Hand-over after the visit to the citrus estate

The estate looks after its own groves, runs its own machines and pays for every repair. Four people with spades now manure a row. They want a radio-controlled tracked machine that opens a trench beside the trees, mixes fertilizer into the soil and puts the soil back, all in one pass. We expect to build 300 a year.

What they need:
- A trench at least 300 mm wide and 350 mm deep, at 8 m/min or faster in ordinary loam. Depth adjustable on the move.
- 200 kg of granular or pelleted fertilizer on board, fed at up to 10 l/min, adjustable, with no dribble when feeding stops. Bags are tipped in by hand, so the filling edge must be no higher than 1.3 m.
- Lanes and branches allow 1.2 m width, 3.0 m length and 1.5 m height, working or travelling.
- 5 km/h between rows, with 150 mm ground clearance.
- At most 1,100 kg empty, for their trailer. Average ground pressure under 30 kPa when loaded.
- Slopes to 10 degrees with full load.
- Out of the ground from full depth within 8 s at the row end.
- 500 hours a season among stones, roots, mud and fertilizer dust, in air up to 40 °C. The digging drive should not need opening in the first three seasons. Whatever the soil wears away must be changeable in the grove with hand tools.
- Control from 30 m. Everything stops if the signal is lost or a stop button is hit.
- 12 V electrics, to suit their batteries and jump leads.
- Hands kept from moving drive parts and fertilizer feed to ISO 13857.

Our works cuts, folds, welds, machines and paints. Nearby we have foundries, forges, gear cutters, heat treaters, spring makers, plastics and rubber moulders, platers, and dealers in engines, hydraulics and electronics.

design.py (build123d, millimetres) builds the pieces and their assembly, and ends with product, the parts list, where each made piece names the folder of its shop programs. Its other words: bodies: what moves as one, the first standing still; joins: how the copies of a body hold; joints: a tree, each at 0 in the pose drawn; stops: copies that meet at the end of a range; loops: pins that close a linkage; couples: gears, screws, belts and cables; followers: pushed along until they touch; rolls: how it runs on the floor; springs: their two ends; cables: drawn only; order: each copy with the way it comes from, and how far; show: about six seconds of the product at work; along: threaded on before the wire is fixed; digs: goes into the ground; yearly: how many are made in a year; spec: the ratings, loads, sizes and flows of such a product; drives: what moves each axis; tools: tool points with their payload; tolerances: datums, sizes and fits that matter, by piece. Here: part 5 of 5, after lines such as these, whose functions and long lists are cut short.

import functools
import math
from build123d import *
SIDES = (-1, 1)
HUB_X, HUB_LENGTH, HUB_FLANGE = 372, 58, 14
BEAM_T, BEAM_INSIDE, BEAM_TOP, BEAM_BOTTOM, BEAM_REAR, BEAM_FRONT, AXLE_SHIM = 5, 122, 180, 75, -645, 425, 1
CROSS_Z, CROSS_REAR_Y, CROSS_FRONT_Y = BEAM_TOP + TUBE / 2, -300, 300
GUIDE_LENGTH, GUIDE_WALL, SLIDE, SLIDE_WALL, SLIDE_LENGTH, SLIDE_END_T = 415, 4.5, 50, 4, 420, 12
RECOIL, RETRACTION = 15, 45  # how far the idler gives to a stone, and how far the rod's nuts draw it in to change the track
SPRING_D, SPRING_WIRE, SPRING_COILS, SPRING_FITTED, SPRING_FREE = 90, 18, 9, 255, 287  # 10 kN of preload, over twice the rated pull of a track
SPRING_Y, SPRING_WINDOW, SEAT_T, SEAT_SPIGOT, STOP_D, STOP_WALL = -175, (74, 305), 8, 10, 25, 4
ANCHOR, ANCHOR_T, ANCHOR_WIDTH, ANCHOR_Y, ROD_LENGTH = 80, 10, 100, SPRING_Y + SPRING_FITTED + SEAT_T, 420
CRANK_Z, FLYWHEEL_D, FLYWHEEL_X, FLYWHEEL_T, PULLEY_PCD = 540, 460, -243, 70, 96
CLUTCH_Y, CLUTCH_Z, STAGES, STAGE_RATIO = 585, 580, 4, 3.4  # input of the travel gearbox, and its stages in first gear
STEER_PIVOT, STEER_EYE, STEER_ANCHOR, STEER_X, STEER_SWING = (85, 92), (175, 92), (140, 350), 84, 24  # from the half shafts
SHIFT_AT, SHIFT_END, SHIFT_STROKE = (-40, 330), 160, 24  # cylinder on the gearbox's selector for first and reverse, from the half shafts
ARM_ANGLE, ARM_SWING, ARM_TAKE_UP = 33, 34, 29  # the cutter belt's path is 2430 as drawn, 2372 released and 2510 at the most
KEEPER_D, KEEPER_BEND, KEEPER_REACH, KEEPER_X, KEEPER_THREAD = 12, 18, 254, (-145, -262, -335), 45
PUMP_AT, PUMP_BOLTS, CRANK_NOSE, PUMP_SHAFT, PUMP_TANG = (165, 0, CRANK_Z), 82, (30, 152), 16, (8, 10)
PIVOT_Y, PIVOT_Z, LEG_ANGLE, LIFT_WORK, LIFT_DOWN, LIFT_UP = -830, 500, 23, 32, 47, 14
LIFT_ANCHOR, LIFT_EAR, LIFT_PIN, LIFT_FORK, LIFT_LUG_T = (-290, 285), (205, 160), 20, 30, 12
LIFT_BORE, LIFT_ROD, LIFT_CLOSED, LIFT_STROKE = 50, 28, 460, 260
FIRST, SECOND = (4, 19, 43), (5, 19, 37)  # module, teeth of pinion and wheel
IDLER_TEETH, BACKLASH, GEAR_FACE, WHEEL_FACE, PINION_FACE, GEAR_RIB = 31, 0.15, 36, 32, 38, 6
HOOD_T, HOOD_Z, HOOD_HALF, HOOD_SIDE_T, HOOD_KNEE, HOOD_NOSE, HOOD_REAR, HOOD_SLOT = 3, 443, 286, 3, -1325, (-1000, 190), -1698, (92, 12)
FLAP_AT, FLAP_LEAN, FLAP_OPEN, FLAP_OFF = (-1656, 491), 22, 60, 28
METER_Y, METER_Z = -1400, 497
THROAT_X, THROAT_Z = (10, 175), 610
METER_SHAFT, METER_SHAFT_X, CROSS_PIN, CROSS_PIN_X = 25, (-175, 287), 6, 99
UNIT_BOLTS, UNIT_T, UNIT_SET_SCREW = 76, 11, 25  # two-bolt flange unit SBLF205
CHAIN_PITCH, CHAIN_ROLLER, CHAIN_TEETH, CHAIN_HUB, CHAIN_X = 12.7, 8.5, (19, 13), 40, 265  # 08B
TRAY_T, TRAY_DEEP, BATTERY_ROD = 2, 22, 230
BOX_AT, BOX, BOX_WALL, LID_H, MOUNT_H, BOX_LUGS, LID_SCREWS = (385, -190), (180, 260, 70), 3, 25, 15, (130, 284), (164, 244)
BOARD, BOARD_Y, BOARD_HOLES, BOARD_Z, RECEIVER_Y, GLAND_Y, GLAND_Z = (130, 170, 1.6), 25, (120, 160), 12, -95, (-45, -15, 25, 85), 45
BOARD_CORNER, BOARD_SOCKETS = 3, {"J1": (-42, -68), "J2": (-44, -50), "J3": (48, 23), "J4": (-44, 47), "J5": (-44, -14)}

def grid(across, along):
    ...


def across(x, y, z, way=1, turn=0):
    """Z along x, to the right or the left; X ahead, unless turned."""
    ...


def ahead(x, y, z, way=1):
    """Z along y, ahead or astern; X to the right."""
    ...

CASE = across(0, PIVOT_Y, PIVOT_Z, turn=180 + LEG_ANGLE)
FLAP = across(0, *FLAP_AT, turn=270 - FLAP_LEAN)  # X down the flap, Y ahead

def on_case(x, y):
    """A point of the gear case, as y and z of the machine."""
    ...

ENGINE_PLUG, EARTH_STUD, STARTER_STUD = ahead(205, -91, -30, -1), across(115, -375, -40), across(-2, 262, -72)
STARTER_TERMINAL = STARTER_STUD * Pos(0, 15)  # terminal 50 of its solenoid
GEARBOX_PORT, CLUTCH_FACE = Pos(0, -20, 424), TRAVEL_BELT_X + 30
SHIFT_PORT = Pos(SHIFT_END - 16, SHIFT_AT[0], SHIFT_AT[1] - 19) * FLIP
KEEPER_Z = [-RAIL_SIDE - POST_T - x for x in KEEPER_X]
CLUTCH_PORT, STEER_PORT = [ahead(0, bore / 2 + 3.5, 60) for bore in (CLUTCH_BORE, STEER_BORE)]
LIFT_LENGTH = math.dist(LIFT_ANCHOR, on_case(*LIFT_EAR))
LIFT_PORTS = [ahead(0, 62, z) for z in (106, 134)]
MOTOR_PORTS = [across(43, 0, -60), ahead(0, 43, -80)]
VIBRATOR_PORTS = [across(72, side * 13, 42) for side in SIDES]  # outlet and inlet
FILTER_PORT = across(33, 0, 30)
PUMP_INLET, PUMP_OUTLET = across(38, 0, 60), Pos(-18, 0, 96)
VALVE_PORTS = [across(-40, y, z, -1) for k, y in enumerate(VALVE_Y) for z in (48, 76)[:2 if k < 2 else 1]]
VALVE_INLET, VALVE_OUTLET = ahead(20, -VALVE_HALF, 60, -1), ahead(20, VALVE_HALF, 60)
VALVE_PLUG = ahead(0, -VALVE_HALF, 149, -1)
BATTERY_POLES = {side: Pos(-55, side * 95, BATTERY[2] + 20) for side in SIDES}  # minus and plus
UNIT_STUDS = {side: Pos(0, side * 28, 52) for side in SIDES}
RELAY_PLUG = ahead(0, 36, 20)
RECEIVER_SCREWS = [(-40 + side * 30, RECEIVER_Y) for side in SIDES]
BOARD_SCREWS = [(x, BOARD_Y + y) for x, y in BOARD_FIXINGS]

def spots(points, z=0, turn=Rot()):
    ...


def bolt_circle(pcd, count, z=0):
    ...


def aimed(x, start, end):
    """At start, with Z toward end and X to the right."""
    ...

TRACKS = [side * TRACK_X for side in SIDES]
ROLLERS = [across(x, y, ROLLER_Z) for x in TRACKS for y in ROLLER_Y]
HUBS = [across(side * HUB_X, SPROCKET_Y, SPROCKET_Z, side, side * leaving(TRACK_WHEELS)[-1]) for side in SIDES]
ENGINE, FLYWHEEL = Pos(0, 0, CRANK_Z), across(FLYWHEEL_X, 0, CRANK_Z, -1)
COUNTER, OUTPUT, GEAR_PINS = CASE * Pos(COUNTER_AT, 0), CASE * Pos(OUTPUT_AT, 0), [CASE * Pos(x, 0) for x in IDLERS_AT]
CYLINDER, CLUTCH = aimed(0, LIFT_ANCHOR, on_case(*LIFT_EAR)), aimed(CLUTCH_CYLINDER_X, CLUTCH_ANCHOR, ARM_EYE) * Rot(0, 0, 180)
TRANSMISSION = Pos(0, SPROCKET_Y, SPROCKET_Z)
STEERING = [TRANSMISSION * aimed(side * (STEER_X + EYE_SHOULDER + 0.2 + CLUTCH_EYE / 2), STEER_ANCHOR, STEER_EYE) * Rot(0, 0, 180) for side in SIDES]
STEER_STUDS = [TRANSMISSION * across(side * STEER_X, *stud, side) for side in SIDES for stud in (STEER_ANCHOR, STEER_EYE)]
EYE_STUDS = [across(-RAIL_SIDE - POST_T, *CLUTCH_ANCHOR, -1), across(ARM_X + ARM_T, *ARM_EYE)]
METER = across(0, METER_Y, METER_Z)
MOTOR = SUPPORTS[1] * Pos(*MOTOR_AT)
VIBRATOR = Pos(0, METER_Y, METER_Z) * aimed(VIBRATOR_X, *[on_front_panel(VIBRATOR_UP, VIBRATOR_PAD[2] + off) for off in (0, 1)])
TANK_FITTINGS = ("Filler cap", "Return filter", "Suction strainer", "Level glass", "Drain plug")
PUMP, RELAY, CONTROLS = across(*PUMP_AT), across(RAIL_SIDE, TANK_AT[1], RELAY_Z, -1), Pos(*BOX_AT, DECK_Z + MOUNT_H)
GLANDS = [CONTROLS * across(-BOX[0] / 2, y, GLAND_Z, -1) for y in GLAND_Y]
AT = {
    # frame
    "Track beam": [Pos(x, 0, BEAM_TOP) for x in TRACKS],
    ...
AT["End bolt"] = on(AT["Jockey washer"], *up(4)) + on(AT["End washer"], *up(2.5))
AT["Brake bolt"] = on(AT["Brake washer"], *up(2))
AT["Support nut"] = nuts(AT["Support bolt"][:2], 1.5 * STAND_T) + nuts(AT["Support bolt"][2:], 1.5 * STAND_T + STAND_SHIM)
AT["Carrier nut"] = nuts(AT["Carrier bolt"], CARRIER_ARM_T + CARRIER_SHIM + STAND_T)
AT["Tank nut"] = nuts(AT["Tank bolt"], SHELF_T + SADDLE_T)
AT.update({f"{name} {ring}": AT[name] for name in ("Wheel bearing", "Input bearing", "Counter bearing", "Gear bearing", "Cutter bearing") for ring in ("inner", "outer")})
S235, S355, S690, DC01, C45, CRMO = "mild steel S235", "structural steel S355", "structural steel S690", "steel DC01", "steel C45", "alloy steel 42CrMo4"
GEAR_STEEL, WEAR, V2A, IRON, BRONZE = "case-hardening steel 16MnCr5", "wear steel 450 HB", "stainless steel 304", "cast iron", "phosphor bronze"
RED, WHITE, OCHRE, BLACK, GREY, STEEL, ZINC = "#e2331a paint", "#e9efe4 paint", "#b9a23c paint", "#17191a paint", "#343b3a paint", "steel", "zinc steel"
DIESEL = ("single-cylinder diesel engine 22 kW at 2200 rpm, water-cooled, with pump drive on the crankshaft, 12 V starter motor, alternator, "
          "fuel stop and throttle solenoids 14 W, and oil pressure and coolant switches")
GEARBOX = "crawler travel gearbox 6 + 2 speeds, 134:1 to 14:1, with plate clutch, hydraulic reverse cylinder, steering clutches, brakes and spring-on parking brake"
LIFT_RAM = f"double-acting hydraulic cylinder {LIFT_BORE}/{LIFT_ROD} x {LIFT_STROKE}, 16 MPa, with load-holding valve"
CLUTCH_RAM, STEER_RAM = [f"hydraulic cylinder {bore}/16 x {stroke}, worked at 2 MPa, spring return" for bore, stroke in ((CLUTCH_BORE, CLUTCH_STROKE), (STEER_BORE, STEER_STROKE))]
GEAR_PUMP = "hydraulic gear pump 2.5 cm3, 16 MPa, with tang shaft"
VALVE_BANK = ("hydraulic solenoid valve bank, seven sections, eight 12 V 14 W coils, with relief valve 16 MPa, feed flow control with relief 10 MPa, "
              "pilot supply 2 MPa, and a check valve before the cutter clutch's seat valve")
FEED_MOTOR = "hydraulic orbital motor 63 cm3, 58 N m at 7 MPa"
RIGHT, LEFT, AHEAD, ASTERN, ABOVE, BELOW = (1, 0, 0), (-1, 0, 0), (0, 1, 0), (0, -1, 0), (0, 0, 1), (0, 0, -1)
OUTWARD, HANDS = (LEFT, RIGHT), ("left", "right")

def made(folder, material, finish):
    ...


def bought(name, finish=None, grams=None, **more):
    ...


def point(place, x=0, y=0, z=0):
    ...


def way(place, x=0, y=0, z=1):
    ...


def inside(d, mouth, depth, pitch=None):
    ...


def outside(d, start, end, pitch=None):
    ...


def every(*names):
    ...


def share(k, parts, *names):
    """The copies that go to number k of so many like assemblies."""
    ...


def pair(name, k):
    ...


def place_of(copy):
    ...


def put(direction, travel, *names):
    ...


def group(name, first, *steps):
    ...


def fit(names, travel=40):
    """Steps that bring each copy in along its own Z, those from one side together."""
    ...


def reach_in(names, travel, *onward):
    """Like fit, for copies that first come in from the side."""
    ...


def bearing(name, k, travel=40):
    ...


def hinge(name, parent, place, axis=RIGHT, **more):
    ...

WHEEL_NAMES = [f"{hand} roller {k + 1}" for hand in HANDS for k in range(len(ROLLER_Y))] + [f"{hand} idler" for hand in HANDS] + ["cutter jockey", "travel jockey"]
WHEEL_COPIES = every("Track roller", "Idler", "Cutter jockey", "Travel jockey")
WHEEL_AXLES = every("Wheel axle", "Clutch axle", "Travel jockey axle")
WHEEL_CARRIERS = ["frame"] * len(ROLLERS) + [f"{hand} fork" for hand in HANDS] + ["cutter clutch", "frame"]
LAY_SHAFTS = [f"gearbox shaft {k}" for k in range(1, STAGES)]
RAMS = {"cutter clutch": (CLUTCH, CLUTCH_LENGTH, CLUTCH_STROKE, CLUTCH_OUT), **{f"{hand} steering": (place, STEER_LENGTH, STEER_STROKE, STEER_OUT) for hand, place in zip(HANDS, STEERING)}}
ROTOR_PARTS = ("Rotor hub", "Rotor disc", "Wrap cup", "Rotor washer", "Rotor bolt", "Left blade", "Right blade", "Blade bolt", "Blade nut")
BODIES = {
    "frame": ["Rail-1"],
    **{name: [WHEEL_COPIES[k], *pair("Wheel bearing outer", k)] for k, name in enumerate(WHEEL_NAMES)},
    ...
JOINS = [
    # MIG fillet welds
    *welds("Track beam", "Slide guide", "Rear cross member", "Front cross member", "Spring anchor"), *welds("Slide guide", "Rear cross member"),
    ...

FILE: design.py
JOINTS = [
    *[hinge(f"{hand} track", "frame", HUBS[k], LEFT) for k, hand in enumerate(HANDS)],
    # The range is the recoil; the nuts on the tension rod move it 30 astern for a worn track, and by RETRACTION ahead to change it
    *[{"name": f"{hand} fork", "type": "slide", "on": "frame", "moves": f"{hand} fork", "at": [TRACKS[k], BEAM_REAR + GUIDE_LENGTH / 2, CROSS_Z], "axis": AHEAD, "range": [0, RECOIL]}
      for k, hand in enumerate(HANDS)],
    hinge("crankshaft", "frame", ENGINE), hinge("travel clutch", "frame", AT["Travel clutch"][0]),
    # 0 is engaged on a new belt; the cylinder follows a long or worn belt through ARM_TAKE_UP
    hinge("cutter clutch", "frame", AT["Clutch arm"][0], LEFT, range=[-ARM_TAKE_UP, ARM_SWING]),
    *[hinge(name, "frame", place) for name, place in zip(LAY_SHAFTS, AT["Gearbox shaft"])],
    *[hinge(f"{hand} steering", "frame", place, LEFT, range=[0, STEER_SWING]) for hand, place in zip(HANDS, AT["Steering lever"])],
    *[hinge(f"{ram} cylinder", "frame", place) for ram, (place, *_) in RAMS.items()],
    *[{"name": f"{ram} rod", "type": "slide", "on": f"{ram} cylinder", "moves": f"{ram} rod", "at": point(place, z=185), "axis": way(place), "range": [out - stroke, out]}
      for ram, (place, _, stroke, out) in RAMS.items()],
    {"name": "reverse", "type": "slide", "on": "frame", "moves": "reverse", "at": point(AT["Reverse selector"][0], z=SHIFT_END - 10), "axis": LEFT, "range": [0, SHIFT_STROKE]},
    *[hinge(name, carrier, place_of(wheel), LEFT) for name, carrier, wheel in zip(WHEEL_NAMES, WHEEL_CARRIERS, WHEEL_COPIES)],
    hinge("lift", "frame", CASE, LEFT, range=[-LIFT_DOWN, LIFT_UP]),
    hinge("lift cylinder", "frame", CYLINDER),
    {"name": "lift rod", "type": "slide", "on": "lift cylinder", "moves": "lift rod", "at": point(CYLINDER, z=325), "axis": way(CYLINDER),
     "range": [LIFT_CLOSED - LIFT_LENGTH, LIFT_CLOSED + LIFT_STROKE - LIFT_LENGTH]},
    hinge("input shaft", "lift", CASE), hinge("counter shaft", "lift", COUNTER), *[hinge(f"idler gear {k + 1}", "lift", GEAR_PINS[k]) for k in range(3)], hinge("cutter", "lift", OUTPUT),
    # The carrier rests on its heels while the cutter is in the ground; only over the lift's last LIFT_UP does the toe take it along
    hinge("carrier", "frame", CASE, LEFT, range=[0, LIFT_UP]),
    hinge("metering screw", "carrier", METER), hinge("feed motor", "carrier", MOTOR),
    hinge("flap", "carrier", FLAP, LEFT, range=[0, FLAP_OPEN], holds_by="load"),
]

# The couples hold with all clutches shut. An open cutter, travel or steering clutch lets its branch stand while the engine runs
COUPLES = [
    {"follows": "idler gear 3", "drive": "cutter", "ratio": -SECOND[2] / IDLER_TEETH, "between": ["Idler gear-3", "Output gear-1"]},
    {"follows": "idler gear 2", "drive": "idler gear 3", "ratio": -1, "between": ["Idler gear-2", "Idler gear-3"]},
    {"follows": "idler gear 1", "drive": "idler gear 2", "ratio": -1, "between": ["Idler gear-1", "Idler gear-2"]},
    {"follows": "counter shaft", "drive": "idler gear 1", "ratio": -IDLER_TEETH / SECOND[1], "between": ["Counter pinion-1", "Idler gear-1"]},
    {"follows": "input shaft", "drive": "counter shaft", "ratio": -FIRST[2] / FIRST[1], "between": ["Input pinion-1", "Counter wheel-1"]},
    {"follows": "crankshaft", "drive": "input shaft", "between": ["Engine pulley-1", "Cutter pulley-1"], "belt": "Cutter belt-1"},
    {"follows": "travel clutch", "drive": "crankshaft", "between": ["Travel clutch-1", "Engine pulley-1"], "belt": "Travel belt-1"},
    {"follows": "feed motor", "drive": "metering screw", "between": ["Motor sprocket-1", "Screw sprocket-1"], "belt": "Feed chain-1"},
    # first gear is in; the radio shifts between it and reverse, with the travel clutch open; the road gears are chosen at the shift lever
    *[{"follows": name, "drive": drive, "ratio": -1 / STAGE_RATIO, "between": [f"Gearbox shaft-{k + 1}", driver], "unit": True}
      for k, (name, drive, driver) in enumerate(zip(LAY_SHAFTS, LAY_SHAFTS[1:] + ["travel clutch"], every("Gearbox shaft", "Travel clutch")[1:]))],
    *[{"follows": f"{hand} track", "drive": LAY_SHAFTS[0], "ratio": 1 / STAGE_RATIO, "between": [f"Half shaft-{k + 1}", "Gearbox shaft-1"], "unit": True} for k, hand in enumerate(HANDS)],
    *[{"follows": name, "drive": f"{HANDS[side]} track", "between": [wheel, f"Track sprocket-{side + 1}"], "belt": f"Rubber track-{side + 1}"}
      for name, wheel in zip(WHEEL_NAMES, every("Track roller", "Idler")) for side in [name.startswith("right")]],
    *[{"follows": f"{belt.lower()} jockey", "drive": "crankshaft", "between": [f"{belt} jockey-1", "Engine pulley-1"], "belt": f"{belt} belt-1"} for belt in ("Cutter", "Travel")],
]


def wheel_steps(k):
    """A wheel is built up on the bench with its axle and bearings."""
    middle = [every("Jockey spacer")[k - 10]] if k >= 10 else [WHEEL_AXLES[k]]
    steps = [bearing("Wheel bearing", 2 * k), put(RIGHT, 130, *middle), bearing("Wheel bearing", 2 * k + 1)]
    return group(WHEEL_NAMES[k], WHEEL_COPIES[k], *steps, *(fit(pair("Axle collar", k)) + fit(pair("Axle shim", k)) if k < 10 else []))


def fork_steps(k):
    """The spring is laid in slack, from above; the fork's rod is pushed through it, and the nuts wind it up."""
    one, wheel, seats = lambda name: every(name)[k], len(ROLLERS) + k, pair("Spring seat", k)
    return [group(f"{HANDS[k]} spring", seats[0], put(AHEAD, 30, one("Recoil stop")), put(AHEAD, SPRING_FITTED, one("Recoil spring")), put(AHEAD, 30, seats[1])),
            put(ABOVE, 100, f"@{HANDS[k]} spring"), put(ABOVE, 100, pair("Rod nut", k)[1]),
            group(f"{HANDS[k]} fork", one("Fork bridge"), put(ASTERN, 30, *pair("Fork cheek", k)), put(AHEAD, 30, one("Fork slide")), put(AHEAD, 30, one("Slide end")), put(AHEAD, 30, one("Tension rod")),
                  put(AHEAD, ROD_LENGTH, pair("Rod nut", k)[0]), wheel_steps(wheel), put(ASTERN, 200, f"@{WHEEL_NAMES[wheel]}"), *fit(pair("Axle bolt", wheel))),
            put(ASTERN, 800, f"@{HANDS[k]} fork")]


def rotor_steps(k):
    one, out, back = lambda name: every(name)[k], OUTWARD[k], OUTWARD[1 - k]
    return [group(f"{HANDS[k]} rotor", one("Rotor hub"), put(out, 30, one("Rotor disc")), put(back, 70, one("Wrap cup")), put(LEFT, 30, *share(k, 2, "Left blade")),
                  put(RIGHT, 30, *share(k, 2, "Right blade")), *fit(share(k, 2, "Blade bolt")), *fit(share(k, 2, "Blade nut"), 25)),
            put(out, 110, f"@{HANDS[k]} rotor")]


def idler_gear_steps(k):
    collars = share(k, 3, "Gear collar")
    return [put(LEFT, 90, f"Gear pin-{k + 1}"), put(LEFT, 90, collars[2]),
            group(f"idler gear {k + 1}", f"Idler gear-{k + 1}", bearing("Gear bearing", 2 * k), put(RIGHT, 40, collars[1]), bearing("Gear bearing", 2 * k + 1)),
            put(LEFT, 90, f"@idler gear {k + 1}"), put(LEFT, 40, collars[0])]


def unit_steps(k):
    return [put(OUTWARD[k], 40, *share(k, 2, "Meter bearing flange", "Meter bearing insert")), *fit(pair("Meter bearing washer", k), 15), *fit(pair("Meter bearing screw", k))]


DOWN_THE_LEG, UP_THE_LEG, UP_THE_NOSE = way(CASE, 1, 0, 0), way(CASE, -1, 0, 0), way(aimed(0, HOOD_NOSE, (HOOD_KNEE, HOOD_Z)))
# Each bolt that has no lock nut goes in with medium thread lock; the blade bolts are of grade 10.9.
# The joint of the gear case, the trunnion faces and the plugs get liquid sealant. The 6204 bearings and the outer 6207 are sealed (2RS).
# Tracks and belts are endless, and are slipped over their wheels from the side, with the idlers drawn in and the jockeys let down
ORDER = [
    # the frame is welded
    {"put": every("Track beam")}, put(ABOVE, 80, *every("Slide guide", "Spring anchor")), put(ABOVE, 80, "Rear cross member-1", "Front cross member-1"), put(ABOVE, 80, *every("Lift lug")),
    put(ABOVE, 80, *every("Rail", "Flywheel skirt")), put(AHEAD, 40, *every("Axle plate")), put(ABOVE, 40, *every("Engine bearer")), put(LEFT, 40, "Tower-1", "Clutch post-1", "Front post-1"),
    put(RIGHT, 40, "Tower-2", "Tank post-1"), put(ABOVE, 340, "Tower tie-1", "Tank shelf-1"), put(LEFT, 40, *every("Guard post"), "Arm stud-1", "Eye stud-1"),
    put(RIGHT, 40, *every("Deck arm")), put(ABOVE, 40, "Deck-1"), put(ABOVE, 30, "Battery tray-1"),
    *reach_in(every("Start relay"), 20, (0, -150, 0), (0, 0, 300)), *reach_in(every("Relay screw"), 30, (0, 0, -60), (0, -150, 0), (0, 0, 300)),
    # running gear
    *fork_steps(0), *fork_steps(1), put(AHEAD, 70, *every("Stop nut")),
    *[step for k in range(len(ROLLERS)) for step in (wheel_steps(k), put(BELOW, 110, f"@{WHEEL_NAMES[k]}"))], *fit(every("Axle bolt")[:2 * len(ROLLERS)]),
    put(AHEAD, 120, *every("Travel gearbox", "Gearbox shaft", "Steering lever", "Reverse selector", "Half shaft", "Travel clutch")), *fit(every("Gearbox bolt")),
    *[put(OUTWARD[k], 40, *share(k, 2, "Steering cylinder", "Steering cylinder rod")) for k in (0, 1)],
    *[step for name in ("Sprocket hub", "Track sprocket", "Sprocket bolt", "Hub washer", "Hub nut") for step in fit(every(name), 100)],
    *[{"put": [track], "in_place": "wound"} for track in every("Rubber track")],
    {"put": ["Lift cylinder-1", "Lift cylinder rod-1"], "path": [[0, -110, 0], [0, 0, -200]]}, {"put": ["Lift pin-1"], "path": [[-60, 0, 0], [0, 0, 300]]},
    *reach_in(["Pin washer-1"], 10, (0, 0, 300)), *reach_in(["Pin bolt-1"], 25, (0, 0, 300)),
    # the gear case is built on the bench, and the carrier arms are hung on its trunnions
    group("gear case", "Right gear case-1", put(LEFT, 30, *every("Case dowel")), *idler_gear_steps(0), *idler_gear_steps(1), *idler_gear_steps(2),
          group("cutter shaft", "Cutter shaft-1", put(DOWN_THE_LEG, 20, "Output key-1"), put(UP_THE_LEG, 20, "Output key-2"), put(RIGHT, 140, "Output gear-1"), bearing("Cutter bearing", 1, 100)),
          put(LEFT, 170, "@cutter shaft"),
          group("input shaft", "Input shaft-1", put(DOWN_THE_LEG, 20, "Gear key-1"), put(RIGHT, 100, "Input pinion-1"), put(RIGHT, 70, "Input spacer-1"), bearing("Input bearing", 1)),
          put(LEFT, 80, "@input shaft"),
          group("counter shaft", "Counter shaft-1", put(DOWN_THE_LEG, 20, "Gear key-2", "Gear key-3"), put(UP_THE_LEG, 20, "Gear key-4", "Gear key-5"),
                put(LEFT, 60, "Counter wheel-1"), put(RIGHT, 70, "Counter pinion-1"), bearing("Counter bearing", 0), bearing("Counter bearing", 1)),
          put(LEFT, 110, "@counter shaft"), put(LEFT, 330, "Left gear case-1"), *fit(every("Case screw")), bearing("Cutter bearing", 0, 110), *fit(every("Bearing shim"), 90),
          *[step for k in (0, 1) for step in (group(f"{HANDS[k]} cap", f"Bearing cap-{k + 1}", put(OUTWARD[k], 20, f"Cutter seal-{k + 1}")), put(OUTWARD[k], 90, f"@{HANDS[k]} cap"))],
          *fit(every("Cap screw")),
          put(LEFT, 250, "Left trunnion-1"), put(RIGHT, 30, "Right trunnion-1"), *fit(every("Trunnion screw")), put(RIGHT, 30, "Trunnion cap-1"), put(LEFT, 230, "Input seal-1"),
          bearing("Input bearing", 0, 110), put(LEFT, 90, "Bearing circlip-1"), *fit(every("Oil plug", "Breather plug")), group("share", "Ridge share-1", put(DOWN_THE_LEG, 30, "Share point-1")),
          put(RIGHT, 80, "@share"), *fit(every("Share bolt"), 60), *fit(every("Share nut")), *[put(OUTWARD[k], 120, f"{name}-{k + 1}") for name in ("Carrier arm", "Thrust ring") for k in (0, 1)]),
    put(ABOVE, 700, "@gear case"),
    *[step for k in (0, 1) for step in (group(f"{HANDS[k]} pivot", f"Pivot housing-{k + 1}", put(OUTWARD[1 - k], 60, f"Pivot bush-{k + 1}"), put(BELOW, 20, f"Grease nipple-{k + 1}")),
                                        put(OUTWARD[k], 190, f"@{HANDS[k]} pivot"))],
    *fit(every("Housing bolt")), put(LEFT, 70, "Lift pin-2"), *fit(["Pin washer-2"], 10), *fit(["Pin bolt-2"], 25),
    # cutter clutch, engine and belts
    put(LEFT, 40, "Clutch cylinder-1", "Clutch cylinder rod-1"),
    group("clutch arm", "Clutch arm-1", put(RIGHT, 30, "Eye stud-2", "Arm hub-1"), *fit(every("Arm bush")), put(LEFT, 30, "Clutch axle-1", "Brake block-1"), *fit(["Jockey bolt-1"]),
          *fit(every("Brake washer")), *fit(every("Brake bolt"), 60)),
    put(LEFT, 80, "@clutch arm"), *[put(way(stud, -1, 0, 0), 20, clip) for stud, clip in zip(EYE_STUDS + STEER_STUDS, every("Eye clip"))],
    put(LEFT, 30, "Travel jockey axle-1"), *fit(every("Slot washer"), 10), *fit(["Jockey bolt-2"]),
    put(ABOVE, 620, *every("Diesel engine", "Crankshaft", "Fuel tank", "Radiator", "Air cleaner", "Silencer", "Starter")), *fit(every("Engine bolt")),
    put(LEFT, 40, "Engine pulley-1"), *fit(every("Pulley bolt"), 140),
    put(LEFT, 90, "Pulley spacer-1"), put(DOWN_THE_LEG, 20, "Pulley key-1"), put(LEFT, 80, "Cutter pulley-1"), *fit(every("Pulley washer")), *fit(every("Pulley end bolt")),
    wheel_steps(10), put(LEFT, 100, "@cutter jockey"), {"put": ["Cutter belt-1"], "in_place": "wound"},
    *[step for k in (0, 1) for step in (group(f"keeper {k + 1}", f"Belt keeper-{k + 1}", put(RIGHT, 50, pair("Keeper nut", k)[1])), put(LEFT, 250, f"@keeper {k + 1}"))],
    *fit(every("Keeper nut")[::2], 20), wheel_steps(11), put(LEFT, 100, "@travel jockey"), *fit(every("Jockey washer", "End washer"), 5), *fit(every("End bolt"), 30), {"put": ["Travel belt-1"], "in_place": "wound"},
    group("shield", "Shield back-1", put(LEFT, 30, "Shield rim-1")), put(ABOVE, 620, "@shield"), *fit(every("Shield bolt"), 20),
    # rotors; the carrier is welded, and gets its meter on the bench
    *rotor_steps(0), *rotor_steps(1), *fit(every("Rotor washer")), *fit(every("Rotor bolt"), 50),
    group("carrier", "Hood top-1", put(ABOVE, 80, *every("Hinge lug", "Bar post", "Left hopper support", "Right hopper support")), put(LEFT, 30, "Hood side-1"), put(RIGHT, 30, "Hood side-2"),
          put(AHEAD, 150, "Carrier beam-1"), put(BELOW, 60, "Carrier pad-1", "Carrier lug-1"), put(ABOVE, 40, "Rear cross bar-1", "Front cross bar-1"), put(RIGHT, 30, *every("Cover post")),
          group("meter", "Trough-1", put(RIGHT, 30, "Trough end-1"), put(LEFT, 30, "Trough mouth-1"), put(LEFT, 30, "Screw barrel-1"),
                group("screw", "Screw tube-1", *[put(RIGHT, 330, flight) for flight in every("Screw flight")]), put(LEFT, 260, "@screw"), *unit_steps(1)),
          put(ABOVE, 180, "@meter"), put(ABOVE, 180, "Chute-1"), *fit(every("Chute bolt")), *fit(every("Chute nut")), *unit_steps(0), put(RIGHT, 500, "Meter shaft-1"), *fit(every("Cross pin"), 140),
          put(LEFT, 70, "Feed motor-1", "Feed motor shaft-1"), *fit(every("Motor bolt"), 50), *reach_in(every("Motor nut"), 22, (0, 60, -10)),
          put(AHEAD, 12, *every("Sprocket key")), put(RIGHT, 40, "Screw sprocket-1", "Motor sprocket-1"), *fit(every("Set screw"), 12), {"put": ["Feed chain-1"], "in_place": "wound"},
          put(RIGHT, 90, "Chain cover-1"), *fit(every("Cover screw"))),
    put(UP_THE_NOSE, 700, "@carrier"), {"put": every("Carrier shim"), "path": [[0, 70, 0], [0, 0, 300]]},
    *fit(every("Carrier bolt")[:3], 45), *reach_in(every("Carrier bolt")[3:], 45, (0, 50, 0), (0, 0, 300)), *reach_in(every("Carrier nut"), 22, (0, 50, 0), (0, 0, 300)),
    group("flap", "Soil flap-1", put(way(FLAP, 0, 1, 0), 30, *every("Hinge bracket")), *fit(every("Flap bolt")), *fit(every("Flap nut"), 15)),
    put(way(FLAP, 0, -1, 0), 80, "@flap"), put(LEFT, 180, "Hinge rod-1"), put(RIGHT, 180, "Hinge rod-2"), put(way(FLAP, -1, 0, 0), 20, *every("Hinge clip")),
    # hopper
    group("hopper", "Throat flange-1", put(ABOVE, 40, "Hopper front-1", "Hopper rear-1"), put(LEFT, 60, "Hopper left-1"), put(RIGHT, 60, "Hopper right-1"),
          put(BELOW, 60, *every("Hopper rib", "Vibrator pad")), put(way(VIBRATOR), 80, *every("Slope stiffener")),
          put(ABOVE, 550, *every("Grid bar")), put(ABOVE, 550, "Hopper grid-1"), *fit(every("Grid screw"), 550),
          *fit(every("Hopper vibrator")), *fit(every("Vibrator bolt"), 70)),
    put(ABOVE, 250, "@hopper"), put(ASTERN, 300, *every("Throat nut")), *reach_in(every("Throat bolt"), 45, (0, -60, 0), (0, 0, 30), (0, -300, 0)),
    *reach_in(every("Throat screw"), 30, (0, 24, 0), (0, 0, 30), (35, 0, 0), (0, 30, 10), (0, 65, 0), (0, 145, 55)), put(AHEAD, 60, *every("Rib washer")), *fit(every("Support bolt")), *reach_in(every("Support nut"), 21, (0, 150, 0)),
    # hydraulics, electrics and the guard
    group("oil tank", "Oil tank shell-1", *fit(every("Tank socket"), 20), *fit(every("Oil tank end"), 30), put(BELOW, 60, *every("Tank saddle")), *fit(every(*TANK_FITTINGS), 25)),
    put(ABOVE, 150, "@oil tank"),
    *[step for name, travel in (("Tank bolt", 35), ("Tank nut", 20)) for k, side in enumerate(SIDES) for step in reach_in(every(name)[k::2], travel, (0, side * 45, 0), (500, 0, 0))],
    put(RIGHT, 40, "Gear pump-1", "Pump shaft-1"), *fit(every("Pump screw")),
    put(ABOVE, 60, *every("Valve bank", "Battery", "Isolator switch", "Fuse holder", "Rubber mount")), *fit(every("Battery rod"), 30), *fit(every("Battery rod nut"), 230),
    put(ABOVE, 30, "Battery bar-1"), *fit(every("Battery nut"), 30), *fit(every("Valve screw"), 100), *fit(every("Deck nut"), 20),
    group("control box", "Control box-1", *fit(every("Cable gland"), 20), *fit(every("Gland nut"), 12), put(ABOVE, 80, "Driver board-1", "Radio receiver-1"), *fit(every("Board screw"), 70)),
    put(ABOVE, 60, "@control box"), *fit(every("Mounting screw")),
    group("lid", "Control box lid-1", *fit(every("Emergency stop button"), 50), *fit(every("Button nut"), 50)), put(ABOVE, 40, "@lid"), *fit(every("Lid screw")),
    group("belt guard", "Belt guard face-1", put(RIGHT, 30, "Belt guard top-1"), put(RIGHT, 30, "Belt guard bottom-1")), put(LEFT, 220, "@belt guard"), *fit(every("Guard bolt")),
]


def leaves(place, z=18, body="frame"):
    return [body, point(place, z=z), way(place)]


def enters(place, z=18, body="frame"):
    return [body, point(place, z=z), way(place, z=-1)]


def via(x, y, z, direction, body="frame"):
    return [body, [x, y, z], [round(v, 4) for v in Vector(direction).normalized()]]


def cable(d, *through, finish="black rubber"):
    return {"d": d, "finish": finish, "through": list(through)}


def service_hose(k, *onward):
    """From work port k of the valve bank astern along the right rail; the hoses lie side by side, two high."""
    x, z = 210 - 16 * (k // 2), 404 + 16 * (k % 2)
    return cable(12, leaves(VALVES * VALVE_PORTS[k]), via(245 - 16 * (k // 2), 80 + 40 * (k // 2), 466 + 26 * (k % 2), (-1, -1, -0.4)), via(x, -20, z, ASTERN), via(x, -300, z, ASTERN), *onward)


def feed_hose(k, *onward):
    """It hangs in a slack loop beside the lift pivot, on its way to the carrier."""
    step = 16 * k
    return service_hose(2 + k, via(196, -430, 440 + step, (0, -1, 0.15)), via(203, -650, 465 + step, (0.2, -1, 0.15)), via(320, -765, 480 + step, (1, -0.35, -0.1)),
                        via(420, -865, 445 + step, (0, -1, -0.5)), via(355, -960, 410 + step, (-0.8, -0.6, 0), "carrier"), *onward)


def pilot_hose(k, *onward):
    """From work port k of the valve bank ahead to the travel gearbox."""
    return cable(8, leaves(VALVES * VALVE_PORTS[k]), via(135 + 14 * k, 400, 510, (0, 1, 0.5)), *onward)


def plugged(socket, offset=0):
    return enters(BOARD_AT * Pos(*BOARD_SOCKETS[socket]) * Pos(offset, 0), BOARD[2])


def box_lead(d, gland, plug, *outside, finish="black rubber"):
    """Through a gland of the control box to a plug on the board."""
    return cable(d, *outside, enters(GLANDS[gland], 25), enters(GLANDS[gland], -8), plug, finish=finish)


VALVES, BOARD_AT, RED_WIRE = AT["Valve bank"][0], AT["Driver board"][0], "#b3201a rubber"
POLES = {side: AT["Battery"][0] * pole for side, pole in BATTERY_POLES.items()}
ISOLATOR, FUSE = [{side: AT[name][0] * stud for side, stud in UNIT_STUDS.items()} for name in ("Isolator switch", "Fuse holder")]

# Rails:
#   12 V, 250 A while cranking: battery, isolator, 25 mm2 cable to the starter; the earth strap runs from the engine block to the battery.
#     The engine's alternator charges through the same two cables.
#   12 V, 40 A while cranking: from the starter's battery stud through the start relay to terminal 50 of its solenoid, 6 mm2.
#   12 V, 15 A: isolator, fuse, 2.5 mm2 pair to J1 of the driver board.
#   12 V coil rail, 10 A at the most (the lift's two coils, and start and the clutches, are never on together): from J1 through the normally closed stop button (J2).
#     Open, it drops the fuel solenoid, both clutches and all valves, and the brakes of cutter and tracks go on.
#   5 V, 0.1 A: regulator on the board, for its controller and the radio receiver (J3), whose fail-safe turns all outputs off.
# Drivers, one low-side MOSFET with a flyback diode for each coil:
#   valve loom (J4), 1.2 A each: lift up, lift down, feed, cutter clutch, travel clutch, left steering, right steering, reverse.
#   engine loom (J5), 1.2 A each: fuel solenoid, throttle and, by a branch from the engine's plug, the start relay's coil; it brings back the oil pressure and coolant switches.
# Oil, 5.5 l/min: tank, strainer, pump, valve bank, return filter. The bank gives the lift up to 16 MPa, feed motor (7 MPa) and vibrator (3 MPa) in series a set flow,
#   and the clutch and steering cylinders 2 MPa; their springs push the oil back through the same hose.
# Hoses and looms are tied to rail and deck arms; the ties are left out
CABLES = [
    cable(19, leaves(AT["Suction strainer"][0], 30), via(262, 165, 556, (-0.45, -0.85, -0.3)), enters(PUMP * PUMP_INLET)),
    cable(14, leaves(PUMP * PUMP_OUTLET), via(358, -20, 520, (0.8, 0.1, -0.5)), enters(VALVES * VALVE_INLET)),
    cable(14, leaves(VALVES * VALVE_OUTLET), via(400, 465, 570, ABOVE), via(390, 470, 810, (-0.15, 0, 1)), via(280, 475, 904, LEFT), enters(AT["Return filter"][0] * FILTER_PORT)),
    *[service_hose(k, via(150, -385 - 28 * k, 395 + 8 * k, (-1, -0.3, 0)), via(60, -396 - 28 * k, 415, LEFT), enters(CYLINDER * LIFT_PORTS[k], body="lift cylinder")) for k in (0, 1)],
    feed_hose(0, via(240, -1030, 485, (-0.8, -0.7, 0.5), "carrier"), enters(MOTOR * MOTOR_PORTS[0], body="carrier")),
    cable(12, leaves(MOTOR * MOTOR_PORTS[1], body="carrier"), enters(VIBRATOR * VIBRATOR_PORTS[1], body="carrier")),
    feed_hose(1, via(235, -1030, 545, (-0.5, -0.4, 0.8), "carrier"), via(150, -1110, 635, (-0.8, -0.55, 0.3), "carrier"), enters(VIBRATOR * VIBRATOR_PORTS[0], body="carrier")),
    cable(8, leaves(VALVES * VALVE_PORTS[4]), via(215, 170, 462, (-1, -0.7, -0.5)), via(178, 40, 384, ASTERN), via(178, -190, 384, ASTERN), via(90, -280, 370, LEFT), via(-70, -380, 360, (-0.5, -1, 0)),
          via(-155, -490, 349, LEFT), enters(CLUTCH * CLUTCH_PORT, body="cutter clutch cylinder")),
    pilot_hose(5, via(215, 500, 680, (-0.2, 0.3, 1)), via(80, 520, 780, LEFT), enters(TRANSMISSION * GEARBOX_PORT)),
    pilot_hose(6, via(190, 690, 600, AHEAD), via(110, 770, 600, LEFT), via(-50, 775, 570, LEFT), enters(STEERING[0] * STEER_PORT, body="left steering cylinder")),
    pilot_hose(7, via(200, 700, 555, AHEAD), via(155, 775, 560, LEFT), enters(STEERING[1] * STEER_PORT, body="right steering cylinder")),
    cable(8, leaves(VALVES * VALVE_PORTS[8]), via(262, 400, 468, (-0.4, 1, -0.1)), via(195, 480, 470, (-1, 0.5, 0.3)), enters(TRANSMISSION * SHIFT_PORT)),
    cable(10, leaves(POLES[1], 0), via(300, -412, 690, AHEAD), via(310, -357, 620, BELOW), enters(ISOLATOR[1], 0), finish=RED_WIRE),
    cable(10, leaves(ISOLATOR[-1], 0), via(268, -400, 525, (-1, 0.3, 0)), via(226, -330, 440, (0, 0.5, -1)), via(226, -220, 384, AHEAD), via(194, 0, 384, AHEAD), via(192, 170, 384, AHEAD),
          via(120, 240, 430, (-1, 0.25, 0.45)), enters(ENGINE * STARTER_STUD), finish=RED_WIRE),
    cable(5, leaves(ENGINE * STARTER_STUD * Pos(3, 0)), enters(RELAY * UNIT_STUDS[1], 0), finish=RED_WIRE),
    cable(5, leaves(RELAY * UNIT_STUDS[-1], 0), enters(ENGINE * STARTER_TERMINAL, 12), finish=RED_WIRE),
    cable(5, leaves(ENGINE * ENGINE_PLUG * Pos(-3, 0)), via(185, -138, 478, BELOW), via(172, -95, 440, AHEAD), via(172, 190, 432, AHEAD), via(150, 315, 374, AHEAD), enters(RELAY * RELAY_PLUG)),
    cable(10, leaves(POLES[-1], 0), via(245, -642, 685, (-1, 0.3, 0)), via(205, -590, 590, (0, 0.4, -1)), via(205, -460, 500, AHEAD), enters(ENGINE * EARTH_STUD)),
    cable(5, leaves(ISOLATOR[-1] * Pos(3, 0), 0), via(365, -413, 520, RIGHT), enters(FUSE[-1], 0), finish=RED_WIRE),
    box_lead(5, 0, plugged("J1", -3.6), leaves(FUSE[1], 0), via(370, -340, 525, LEFT), via(270, -336, 505, (-1, 0.1, -0.2)), via(238, -270, 488, AHEAD), finish=RED_WIRE),
    box_lead(5, 1, plugged("J1", 3.6), leaves(POLES[-1] * Pos(0, 4), 0), via(260, -610, 670, (-0.5, 1, 0)), via(242, -470, 580, (0, 1, -0.6)), via(226, -260, 500, (0, 1, -0.2))),
    box_lead(8, 2, plugged("J5"), leaves(ENGINE * ENGINE_PLUG)),
    box_lead(8, 3, plugged("J4"), leaves(VALVES * VALVE_PLUG, 0), via(330, -35, 600, (-1, -0.7, 0)), via(238, -100, 545, (-0.3, -0.3, -1))),
    cable(4, enters(AT["Emergency stop button"][0], -42), plugged("J2")),
    cable(3, leaves(AT["Radio receiver"][0] * Pos(15, 0)), via(370, -268, 490, AHEAD), plugged("J3")),
]

product = {
    "name": "Tracked orchard ditching and fertilizing machine, radio-controlled",
    "yearly": 300,
    "pieces": {
        "Track beam": made("track_beam", S235, BLACK),
        "Slide guide": made("slide_guide", S355, BLACK),
        "Rear cross member": made("rear_cross_member", S355, BLACK),
        "Front cross member": made("front_cross_member", S355, BLACK),
        "Rail": made("rail", S355, BLACK),
        "Tower": made("tower", S355, BLACK),
        "Tower tie": made("tower_tie", S355, BLACK),
        "Front post": made("front_post", S355, BLACK),
        "Tank post": made("tank_post", S355, BLACK),
        "Tank shelf": made("tank_shelf", S235, BLACK),
        "Clutch post": made("clutch_post", S355, BLACK),
        "Guard post": made("guard_post", S235, BLACK),
        "Engine bearer": made("engine_bearer", S355, BLACK),
        "Axle plate": made("axle_plate", S355, BLACK),
        "Lift lug": made("lift_lug", S690, BLACK),
        "Deck arm": made("deck_arm", S235, BLACK),
        "Deck": made("deck", S235, BLACK),
        "Arm stud": made("arm_stud", S355, BLACK),
        "Eye stud": made("eye_stud", S355, BLACK),
        "Flywheel skirt": made("flywheel_skirt", S235, BLACK),
        "Rubber track": bought("rubber track 180 x 72 x 50 with steel cords and cores", "black rubber", 30700, material="rubber NR"),
        "Track roller": made("roller", IRON, BLACK),
        "Idler": made("idler", IRON, BLACK),
        "Wheel axle": made("wheel_axle", C45, STEEL),
        "Axle collar": made("axle_collar", S235, ZINC),
        "Axle shim": bought("shim washer 10.5 x 30 x 1, or 0.5 or 1.5 to suit", ZINC),
        "Wheel bearing inner": bought("BEARING 6204"),
        "Wheel bearing outer": bought("BEARING 6204"),
        "Axle bolt": bought("ISO4017 M10x25"),
        "Fork cheek": made("fork_cheek", S355, BLACK),
        "Fork bridge": made("fork_bridge", S355, BLACK),
        "Fork slide": made("fork_slide", S355, BLACK),
        "Slide end": made("slide_end", S355, BLACK),
        "Tension rod": bought(f"ROD M16x{ROD_LENGTH}"),
        "Rod nut": bought("ISO4032 M16"),
        "Stop nut": bought("ISO7040 M16"),
        "Spring seat": made("spring_seat", S235, BLACK),
        "Recoil stop": made("recoil_stop", S235, BLACK),
        "Recoil spring": made("recoil_spring", "spring steel", BLACK),
        "Spring anchor": made("spring_anchor", S355, BLACK),
        "Sprocket hub": made("sprocket_hub", C45, BLACK),
        "Track sprocket": made("sprocket", WEAR, BLACK),
        "Sprocket bolt": bought("ISO4017 M12x35"),
        "Hub washer": bought("DIN 6340 washer M20", ZINC),
        "Hub nut": bought("ISO7040 M20"),
        "Diesel engine": bought(DIESEL, GREY, 128000, threads=[inside(10, across(PUMP_AT[0], PUMP_AT[1], PUMP_AT[2] - CRANK_Z + side * PUMP_BOLTS / 2), 22) for side in SIDES]),
        "Crankshaft": bought(DIESEL, GREY, 52000, threads=[inside(12, at, 26) for at in bolt_circle(PULLEY_PCD, 4)]),
        "Fuel tank": bought(DIESEL, RED, 11000),
        "Radiator": bought(DIESEL, BLACK, 9500),
        "Air cleaner": bought(DIESEL, BLACK, 2000),
        "Silencer": bought(DIESEL, "blackened steel", 2500),
        "Starter": bought(DIESEL, BLACK, 5000),
        "Engine bolt": bought("ISO4017 M16x35"),
        "Travel gearbox": bought(GEARBOX, GREY, 62000),
        "Gearbox shaft": bought(GEARBOX, STEEL, 3000),
        "Steering lever": bought(GEARBOX, ZINC, 550),
        "Reverse selector": bought(GEARBOX, "chrome", 300),
        "Half shaft": bought(GEARBOX, STEEL, 7000, threads=[outside(20, HUB_LENGTH + 34, HUB_LENGTH - 2)]),
        "Travel clutch": bought(GEARBOX, GREY, 12000),
        "Gearbox bolt": bought("ISO4017 M12x30"),
        "Engine pulley": made("engine_pulley", IRON, BLACK),
        "Pulley bolt": bought("ISO4017 M12x35"),
        "Cutter pulley": made("cutter_pulley", IRON, BLACK),
        "Pulley washer": bought("DIN 440 washer M12", ZINC),
        "Pulley end bolt": bought("ISO4017 M12x30"),
        "Cutter belt": bought("banded V-belt 4/HB, datum length 2430", "black rubber", 2430, material="rubber CR"),
        "Travel belt": bought("banded V-belt 2/HB, datum length 1845", "black rubber", 900, material="rubber CR"),
        "Cutter jockey": made("cutter_jockey", IRON, BLACK),
        "Travel jockey": made("travel_jockey", IRON, BLACK),
        "Jockey spacer": made("jockey_spacer", S235, STEEL),
        "Clutch axle": made("clutch_axle", C45, ZINC),
        "Travel jockey axle": made("travel_jockey_axle", C45, ZINC),
        "Jockey bolt": bought("ISO4017 M10x30"),
        "Slot washer": bought("DIN 9021 washer M10", ZINC),
        "Jockey washer": bought("DIN 6340 washer M10", ZINC),
        "End washer": bought("DIN 9021 washer M10", ZINC),
        "End bolt": bought("ISO4017 M10x25"),
        "Clutch arm": made("clutch_arm", S355, BLACK),
        "Arm hub": made("arm_hub", S355, BLACK),
        "Arm bush": made("arm_bush", BRONZE, "bronze"),
        "Brake block": made("brake_block", "phenolic laminate", "#6b4326 plastic"),
        "Brake washer": bought("ISO7089 M10"),
        "Brake bolt": bought("ISO4017 M10x50"),
        "Belt keeper": {**made("belt_keeper", S235, ZINC), "threads": [outside(KEEPER_D, KEEPER_Z[0], KEEPER_Z[0] + KEEPER_THREAD)]},
        "Keeper nut": bought("ISO4032 M12"),
        "Clutch cylinder": bought(CLUTCH_RAM, BLACK, 950),
        "Clutch cylinder rod": bought(CLUTCH_RAM, "chrome", 500),
        "Steering cylinder": bought(STEER_RAM, BLACK, 700),
        "Steering cylinder rod": bought(STEER_RAM, "chrome", 300),
        "Eye clip": bought("DIN6799 9"),
        "Belt guard face": made("guard_face", DC01, WHITE),
        "Belt guard top": made("guard_top", DC01, WHITE),
        "Belt guard bottom": made("guard_bottom", DC01, WHITE),
        "Guard bolt": bought("ISO4017 M8x16"),
        "Shield back": made("shield_back", DC01, BLACK),
        "Shield rim": made("shield_rim", DC01, BLACK),
        "Shield bolt": bought("ISO4017 M8x12"),
        "Pivot housing": made("pivot_housing", IRON, BLACK),
        "Pivot bush": made("pivot_bush", BRONZE, "bronze"),
        "Grease nipple": bought("DIN 71412 grease nipple M6", ZINC, threads=[outside(6, 0, -6)]),
        "Housing bolt": bought("ISO4017 M12x30"),
        "Lift cylinder": bought(LIFT_RAM, BLACK, 4450),
        "Lift cylinder rod": bought(LIFT_RAM, "chrome", 3150),
        "Lift pin": made("lift_pin", CRMO, ZINC),
        "Pin washer": bought("DIN 9021 washer M10", ZINC),
        "Pin bolt": bought("ISO4017 M10x20"),
        "Left gear case": made("left_case", IRON, GREY),
        "Right gear case": made("right_case", IRON, GREY),
        "Case screw": bought("ISO4762 M10x25"),
        "Case dowel": bought("ISO2338 10x24"),
        "Oil plug": bought("DIN 908 screw plug M16 x 1.5", ZINC, threads=[outside(16, 0, -12, 1.5)]),
        "Breather plug": bought("breather plug M16 x 1.5", ZINC, threads=[outside(16, 0, -12, 1.5)]),
        "Ridge share": made("share", WEAR, BLACK),
        "Share point": made("share_point", WEAR, BLACK),
        "Share bolt": bought("ISO4762 M10x50"),
        "Share nut": bought("ISO7040 M10"),
        "Left trunnion": made("left_trunnion", IRON, GREY),
        "Right trunnion": made("right_trunnion", IRON, GREY),
        "Trunnion screw": bought("ISO4762 M10x25"),
        "Trunnion cap": bought("sealing cap 62 x 8", "black rubber", 35, material="rubber NBR"),
        "Input shaft": made("input_shaft", CRMO, STEEL),
        "Input pinion": made("input_pinion", GEAR_STEEL, STEEL),
        "Input spacer": made("input_spacer", S235, STEEL),
        "Pulley spacer": made("pulley_spacer", S235, ZINC),
        "Input bearing inner": bought("ball bearing 6207", STEEL, 100),
        "Input bearing outer": bought("ball bearing 6207", STEEL, 190),
        "Bearing circlip": bought("DIN 472 circlip 72", "blackened steel", material="spring steel", flexible=True),
        "Input seal": bought("shaft seal 40 x 62 x 8", "black rubber", 22, material="rubber NBR"),
        "Gear key": bought("DIN 6885 key 10 x 8 x 32", STEEL, material=CRMO),
        "Pulley key": bought("DIN 6885 key 10 x 8 x 50", STEEL, material=CRMO),
        "Counter shaft": made("counter_shaft", CRMO, STEEL),
        "Counter wheel": made("counter_wheel", GEAR_STEEL, STEEL),
        "Counter pinion": made("counter_pinion", GEAR_STEEL, STEEL),
        "Counter bearing inner": bought("ball bearing 6206", STEEL, 70),
        "Counter bearing outer": bought("ball bearing 6206", STEEL, 130),
        "Idler gear": made("idler_gear", GEAR_STEEL, STEEL),
        "Gear pin": made("gear_pin", CRMO, STEEL),
        "Gear collar": made("gear_collar", S235, STEEL),
        "Gear bearing inner": bought("cylindrical roller bearing NJ205 E", STEEL, 40),
        "Gear bearing outer": bought("cylindrical roller bearing NJ205 E", STEEL, 100),
        "Cutter shaft": made("cutter_shaft", CRMO, STEEL),
        "Output gear": made("output_gear", GEAR_STEEL, STEEL),
        "Output key": bought("DIN 6885 key 16 x 10 x 36", STEEL, material=CRMO),
        "Bearing shim": bought("bearing shim ring 75 x 85 x 0.5", STEEL),
        "Cutter bearing inner": bought("tapered roller bearing 30209", STEEL, 165),
        "Cutter bearing outer": bought("tapered roller bearing 30209", STEEL, 310),
        "Bearing cap": made("bearing_cap", S355, GREY),
        "Cap screw": bought("ISO4762 M8x20"),
        "Cutter seal": bought("cassette shaft seal 45 x 65 x 10", "black rubber", 45, material="rubber NBR"),
        "Rotor hub": made("rotor_hub", S355, BLACK),
        "Rotor disc": made("rotor_disc", S355, BLACK),
        "Wrap cup": made("wrap_cup", S235, BLACK),
        "Rotor washer": bought("DIN 440 washer M16", ZINC),
        "Rotor bolt": bought("ISO4017 M16x40"),
        "Left blade": made("left_blade", CRMO, BLACK),
        "Right blade": made("right_blade", CRMO, BLACK),
        "Blade bolt": bought("ISO4017 M12x35"),
        "Blade nut": bought("ISO7040 M12"),
        "Hood top": made("hood_top", S235, GREY),
        "Hood side": made("hood_side", S235, GREY),
        "Hinge lug": made("hinge_lug", S235, GREY),
        "Carrier beam": made("carrier_beam", S355, GREY),
        "Carrier pad": made("carrier_pad", S355, GREY),
        "Carrier lug": made("carrier_lug", S355, GREY),
        "Carrier arm": made("carrier_arm", S355, BLACK),
        "Thrust ring": made("thrust_ring", "acetal (POM)", "black plastic"),
        "Carrier shim": made("carrier_shim", V2A, "stainless steel"),
        "Carrier bolt": bought("ISO4017 M12x40"),
        "Carrier nut": bought("ISO7040 M12"),
        "Soil flap": made("flap", S235, RED),
        "Hinge bracket": made("hinge_bracket", S235, RED),
        "Flap bolt": bought("ISO4017 M10x20"),
        "Flap nut": bought("ISO7040 M10"),
        "Hinge rod": made("hinge_rod", C45, ZINC),
        "Hinge clip": bought("DIN6799 9"),
        "Left hopper support": made("left_hopper_support", S355, GREY),
        "Right hopper support": made("right_hopper_support", S355, GREY),
        "Cover post": made("cover_post", S235, GREY),
        "Rear cross bar": made("rear_cross_bar", S235, GREY),
        "Front cross bar": made("front_cross_bar", S235, GREY),
        "Bar post": made("bar_post", S235, GREY),
        "Chute": made("chute", DC01, OCHRE),
        "Chute bolt": bought("ISO4017 M8x16"),
        "Chute nut": bought("ISO7040 M8"),
        "Trough": made("trough", S235, GREY),
        "Trough end": made("trough_end", S235, GREY),
        "Trough mouth": made("trough_mouth", S235, GREY),
        "Screw barrel": made("screw_barrel", S235, GREY),
        "Screw tube": made("screw_tube", V2A, "stainless steel"),
        "Screw flight": made("flight", V2A, "stainless steel"),
        "Meter shaft": made("meter_shaft", V2A, "stainless steel"),
        "Cross pin": bought("ISO 8752 spring pin 6 x 32, stainless", "stainless steel", material=V2A),
        "Meter bearing flange": bought("flange bearing unit SBLF205", GREY, 260),
        "Meter bearing insert": bought("flange bearing unit SBLF205", STEEL, 130, threads=[inside(6, ahead(0, 18.5, UNIT_SET_SCREW), 6)]),
        "Meter bearing washer": bought("ISO7089 M8"),
        "Meter bearing screw": bought("ISO4762 M8x20"),
        "Set screw": bought("ISO4026 M6x8"),
        "Feed motor": bought(FEED_MOTOR, GREY, 5200),
        "Feed motor shaft": bought(FEED_MOTOR, STEEL, 500),
        "Motor bolt": bought("ISO4017 M12x40"),
        "Motor nut": bought("ISO7040 M12"),
        "Screw sprocket": bought(f"chain sprocket 08B {CHAIN_TEETH[0]} teeth, bore 25", "blackened steel", threads=[inside(6, ahead(0, CHAIN_HUB / 2, 14), (CHAIN_HUB - METER_SHAFT) / 2)]),
        "Motor sprocket": bought(f"chain sprocket 08B {CHAIN_TEETH[1]} teeth, bore 25", "blackened steel", threads=[inside(6, ahead(0, CHAIN_HUB / 2, 14), (CHAIN_HUB - METER_SHAFT) / 2)]),
        "Sprocket key": bought("DIN 6885 key 8 x 7 x 20", STEEL),
        "Feed chain": bought("roller chain 08B, 40 links", "blackened steel", 355),
        "Chain cover": made("chain_cover", DC01, WHITE),
        "Cover screw": bought("ISO4762 M6x10"),
        "Throat flange": made("throat_flange", S235, GREY),
        "Hopper front": made("hopper_front", S235, RED),
        "Hopper rear": made("hopper_rear", S235, RED),
        "Hopper left": made("hopper_left", S235, RED),
        "Hopper right": made("hopper_right", S235, RED),
        "Hopper rib": made("hopper_rib", S235, RED),
        "Rib washer": bought("ISO7089 M10"),
        "Vibrator pad": made("vibrator_pad", S235, RED),
        "Slope stiffener": made("slope_stiffener", S235, RED),
        "Hopper vibrator": bought("hydraulic hopper vibrator 1.2 cm3, 1.5 kN at 4.5 l/min", GREY, 2200),
        "Vibrator bolt": bought("ISO4017 M8x20"),
        "Grid bar": made("grid_bar", S235, RED),
        "Hopper grid": made("hopper_grid", S235, BLACK),
        "Grid screw": bought("ISO4017 M8x12"),
        "Throat bolt": bought("ISO4017 M8x40"),
        "Throat screw": bought("ISO4017 M8x25"),
        "Throat nut": bought("ISO7040 M8"),
        "Support bolt": bought("ISO4017 M10x30"),
        "Support nut": bought("ISO7040 M10"),
        "Oil tank shell": made("tank_shell", S235, BLACK),
        "Oil tank end": made("tank_end", S235, BLACK),
        "Tank saddle": made("tank_saddle", S235, BLACK),
        "Tank socket": made("tank_socket", S235, BLACK),
        "Filler cap": bought("filler breather cap M20 x 1.5", "black plastic", 80, threads=[outside(20, 0, -14, 1.5)]),
        "Return filter": bought("return oil filter 25 micron M20 x 1.5", GREY, 450, threads=[outside(20, 0, -14, 1.5)]),
        "Suction strainer": bought("suction strainer with hose tail M20 x 1.5", ZINC, 120, threads=[outside(20, 0, -14, 1.5)]),
        "Level glass": bought("oil level glass M20 x 1.5", "aluminium", 25, threads=[outside(20, 0, -14, 1.5)]),
        "Drain plug": bought("DIN 908 screw plug M20 x 1.5", ZINC, threads=[outside(20, 0, -14, 1.5)]),
        "Tank bolt": bought("ISO4017 M10x25"),
        "Tank nut": bought("ISO7040 M10"),
        "Gear pump": bought(GEAR_PUMP, "aluminium", 1500),
        "Pump shaft": bought(GEAR_PUMP, STEEL, 200),
        "Pump screw": bought("ISO4762 M10x30"),
        "Valve bank": bought(VALVE_BANK, GREY, 9000),
        "Valve screw": bought("ISO4762 M8x25"),
        "Deck nut": bought("ISO7040 M8"),
        "Battery tray": made("battery_tray", S235, BLACK),
        "Battery": bought("lead-acid starter battery 12 V 60 Ah", "black plastic", 15000),
        "Battery bar": made("battery_bar", S235, BLACK),
        "Battery rod": bought(f"ROD M8x{BATTERY_ROD}"),
        "Battery rod nut": bought("ISO4032 M8"),
        "Battery nut": bought("ISO7040 M8"),
        "Isolator switch": bought("battery isolator switch 12 V 200 A", "red plastic", 200),
        "Fuse holder": bought("sealed fuse holder with blade fuse 15 A", "black plastic", 90),
        "Start relay": bought("sealed start relay 12 V 100 A, coil 14 W", "black plastic", 300),
        "Relay screw": bought("ISO4762 M6x16"),
        "Rubber mount": bought("rubber mount 20 x 15, M6", "black rubber", 18, threads=[outside(6, 0, -8), inside(6, Pos(0, 0, MOUNT_H), 8)]),
        "Mounting screw": bought("ISO4762 M6x10"),
        "Control box": bought("enclosure base IP65 260 x 180 x 70, drilled", "dark grey plastic", 520, material="PC", threads=[inside(4, at, 14) for at in spots(grid(*LID_SCREWS), BOX[2])] + [inside(3, at, 8) for at in spots(BOARD_SCREWS + RECEIVER_SCREWS, BOARD_Z)]),
        "Control box lid": bought("enclosure lid with gasket IP65 260 x 180 x 25, drilled", "dark grey plastic", 250, material="PC"),
        "Lid screw": bought("ISO7045 M4x35"),
        "Emergency stop button": bought("emergency stop mushroom button 22 mm, normally closed, 12 V 16 A", "red plastic", 60, threads=[outside(22, 0, -16, 1.5)]),
        "Button nut": bought("ring nut M22 x 1.5", "black plastic", 3, threads=[inside(22, Pos(0, 0, 6), 6, 1.5)]),
        "Cable gland": bought("GLAND M16"),
        "Gland nut": bought("gland lock nut M16 x 1.5", "black plastic", 2, threads=[inside(16, Pos(0, 0, 5), 5, 1.5)]),
        "Driver board": made("driver_board", "FR4", "green plastic"),
        "Radio receiver": bought("radio receiver 2.4 GHz 5 V, serial output, with fail-safe", "black plastic", 35),
        "Board screw": bought("ISO7045 M3x8"),
    },
    "bodies": BODIES,
    "joins": JOINS,
    "joints": JOINTS,
    "stops": [*[{"joint": f"{hand} fork", "at": at, "between": [f"{a}-{k + 1}", share(k, 2, b)[-1]]} for k, hand in enumerate(HANDS)
                for at, a, b in ((0, "Stop nut", "Spring anchor"), (RECOIL, "Recoil stop", "Spring seat"))],
              {"joint": "cutter clutch", "at": ARM_SWING, "between": ["Brake block-1", "Cutter pulley-1"]},
              {"joint": "carrier", "at": 0, "between": ["Carrier arm-1", "Tower tie-1"]},
              *[{"joint": "flap", "at": at, "between": ["Soil flap-1", "Hood side-1"]} for at in (0, FLAP_OPEN)]],
    "loops": [{"between": ["lift rod", "lift"], "at": [0, *on_case(*LIFT_EAR)], "axis": RIGHT},
              *[{"between": [f"{ram} rod", ram], "at": point(place, z=length - out), "axis": RIGHT} for ram, (place, length, _, out) in RAMS.items()]],
    "couples": COUPLES,
    "followers": [{"joint": "carrier", "between": ["Carrier pad-1", "Right gear case-1"], "toward": -1}],
    "springs": [{"copy": f"Recoil spring-{k + 1}", "from": [f"{hand} fork", [TRACKS[k], SPRING_Y, CROSS_Z]], "to": ["frame", [TRACKS[k], SPRING_Y + SPRING_FITTED, CROSS_Z]]}
                for k, hand in enumerate(HANDS)],
    # One engine drives all. Both tracks follow it under couples, with 550 N m and 0.8 kW each in first gear; they, their gearbox and the pump take 3 of its 22 kW.
    # The belt and five spur meshes pass 0.87 of the rest, 16.5 kW, to the cutter; its peak is the engine's torque rise.
    # The travel clutch's piston lies inside the gearbox and has no axis here
    "drives": [
        *[{"joint": f"{hand} steering", "by": share(k, 2, "Steering cylinder", "Steering cylinder rod"), "rated": 70, "peak": 85, "speed": 50} for k, hand in enumerate(HANDS)],
        {"joint": "reverse", "by": ["Travel gearbox-1", "Reverse selector-1"], "rated": 350, "peak": 400, "speed": 60},
        {"joint": "lift", "by": ["Lift cylinder-1", "Lift cylinder rod-1"], "rated": 4900, "peak": 6100, "speed": 10, "brake": True},  # the brake is a load-holding valve
        {"joint": "cutter", "by": ["Diesel engine-1", "Crankshaft-1"], "rated": 470, "peak": 520, "speed": 2000, "with": "lift"},
        {"joint": "cutter clutch", "by": ["Clutch cylinder-1", "Clutch cylinder rod-1"], "rated": 145, "peak": 160, "speed": 30},
        {"joint": "metering screw", "by": ["Feed motor-1", "Feed motor shaft-1"], "rated": 60, "peak": 74, "speed": 300},
    ],
    "tools": [{"on": "Throat flange-1", "at": [sum(THROAT_X) / 2, METER_Y, THROAT_Z], "payload_kg": 200}],
    "rolls": {"along": AHEAD, "wheels": [[f"{hand} track", f"Track sprocket-{k + 1}"] for k, hand in enumerate(HANDS)], "driven_by": "left track"},
    # At work the cutter runs in its trench, below the ground at z = 0
    "digs": every(*ROTOR_PARTS, "Left gear case", "Right gear case", "Case screw", "Case dowel", "Oil plug", "Ridge share", "Share point", "Share bolt", "Share nut", "Cutter shaft", "Output gear",
                  "Output key", "Bearing shim", "Cutter bearing inner", "Cutter bearing outer", "Bearing cap", "Cap screw", "Cutter seal")
    + share(2, 3, "Idler gear", "Gear pin", "Gear collar", "Gear bearing inner", "Gear bearing outer"),
    "cables": CABLES,
    "order": ORDER,
    "show": [{"move": {"lift": LIFT_UP, "cutter clutch": ARM_SWING}, "seconds": 0.9}, {"move": {"left steering": STEER_SWING, "reverse": SHIFT_STROKE}, "seconds": 0.3},
             {"move": {"left steering": 0, "right steering": STEER_SWING}, "seconds": 0.3}, {"move": {"right steering": 0, "reverse": 0, "cutter clutch": 0}, "seconds": 0.3},
             {"move": {"cutter": 720, "lift": -LIFT_WORK}, "seconds": 1.8}, {"move": {"cutter": 4320, "metering screw": 720, "flap": 30}, "seconds": 3, "steady": True}],
    # The dowel holes are reamed through both halves; the programs ream each half by itself
    "tolerances": {"together": [["Left gear case", "Right gear case"]]},
    "spec": {"grams": 850000, "volts": 12, "use": "vehicle, outdoor", "loads": [{"on": "Throat flange-1", "newtons": 2000, "way": BELOW}]},
}
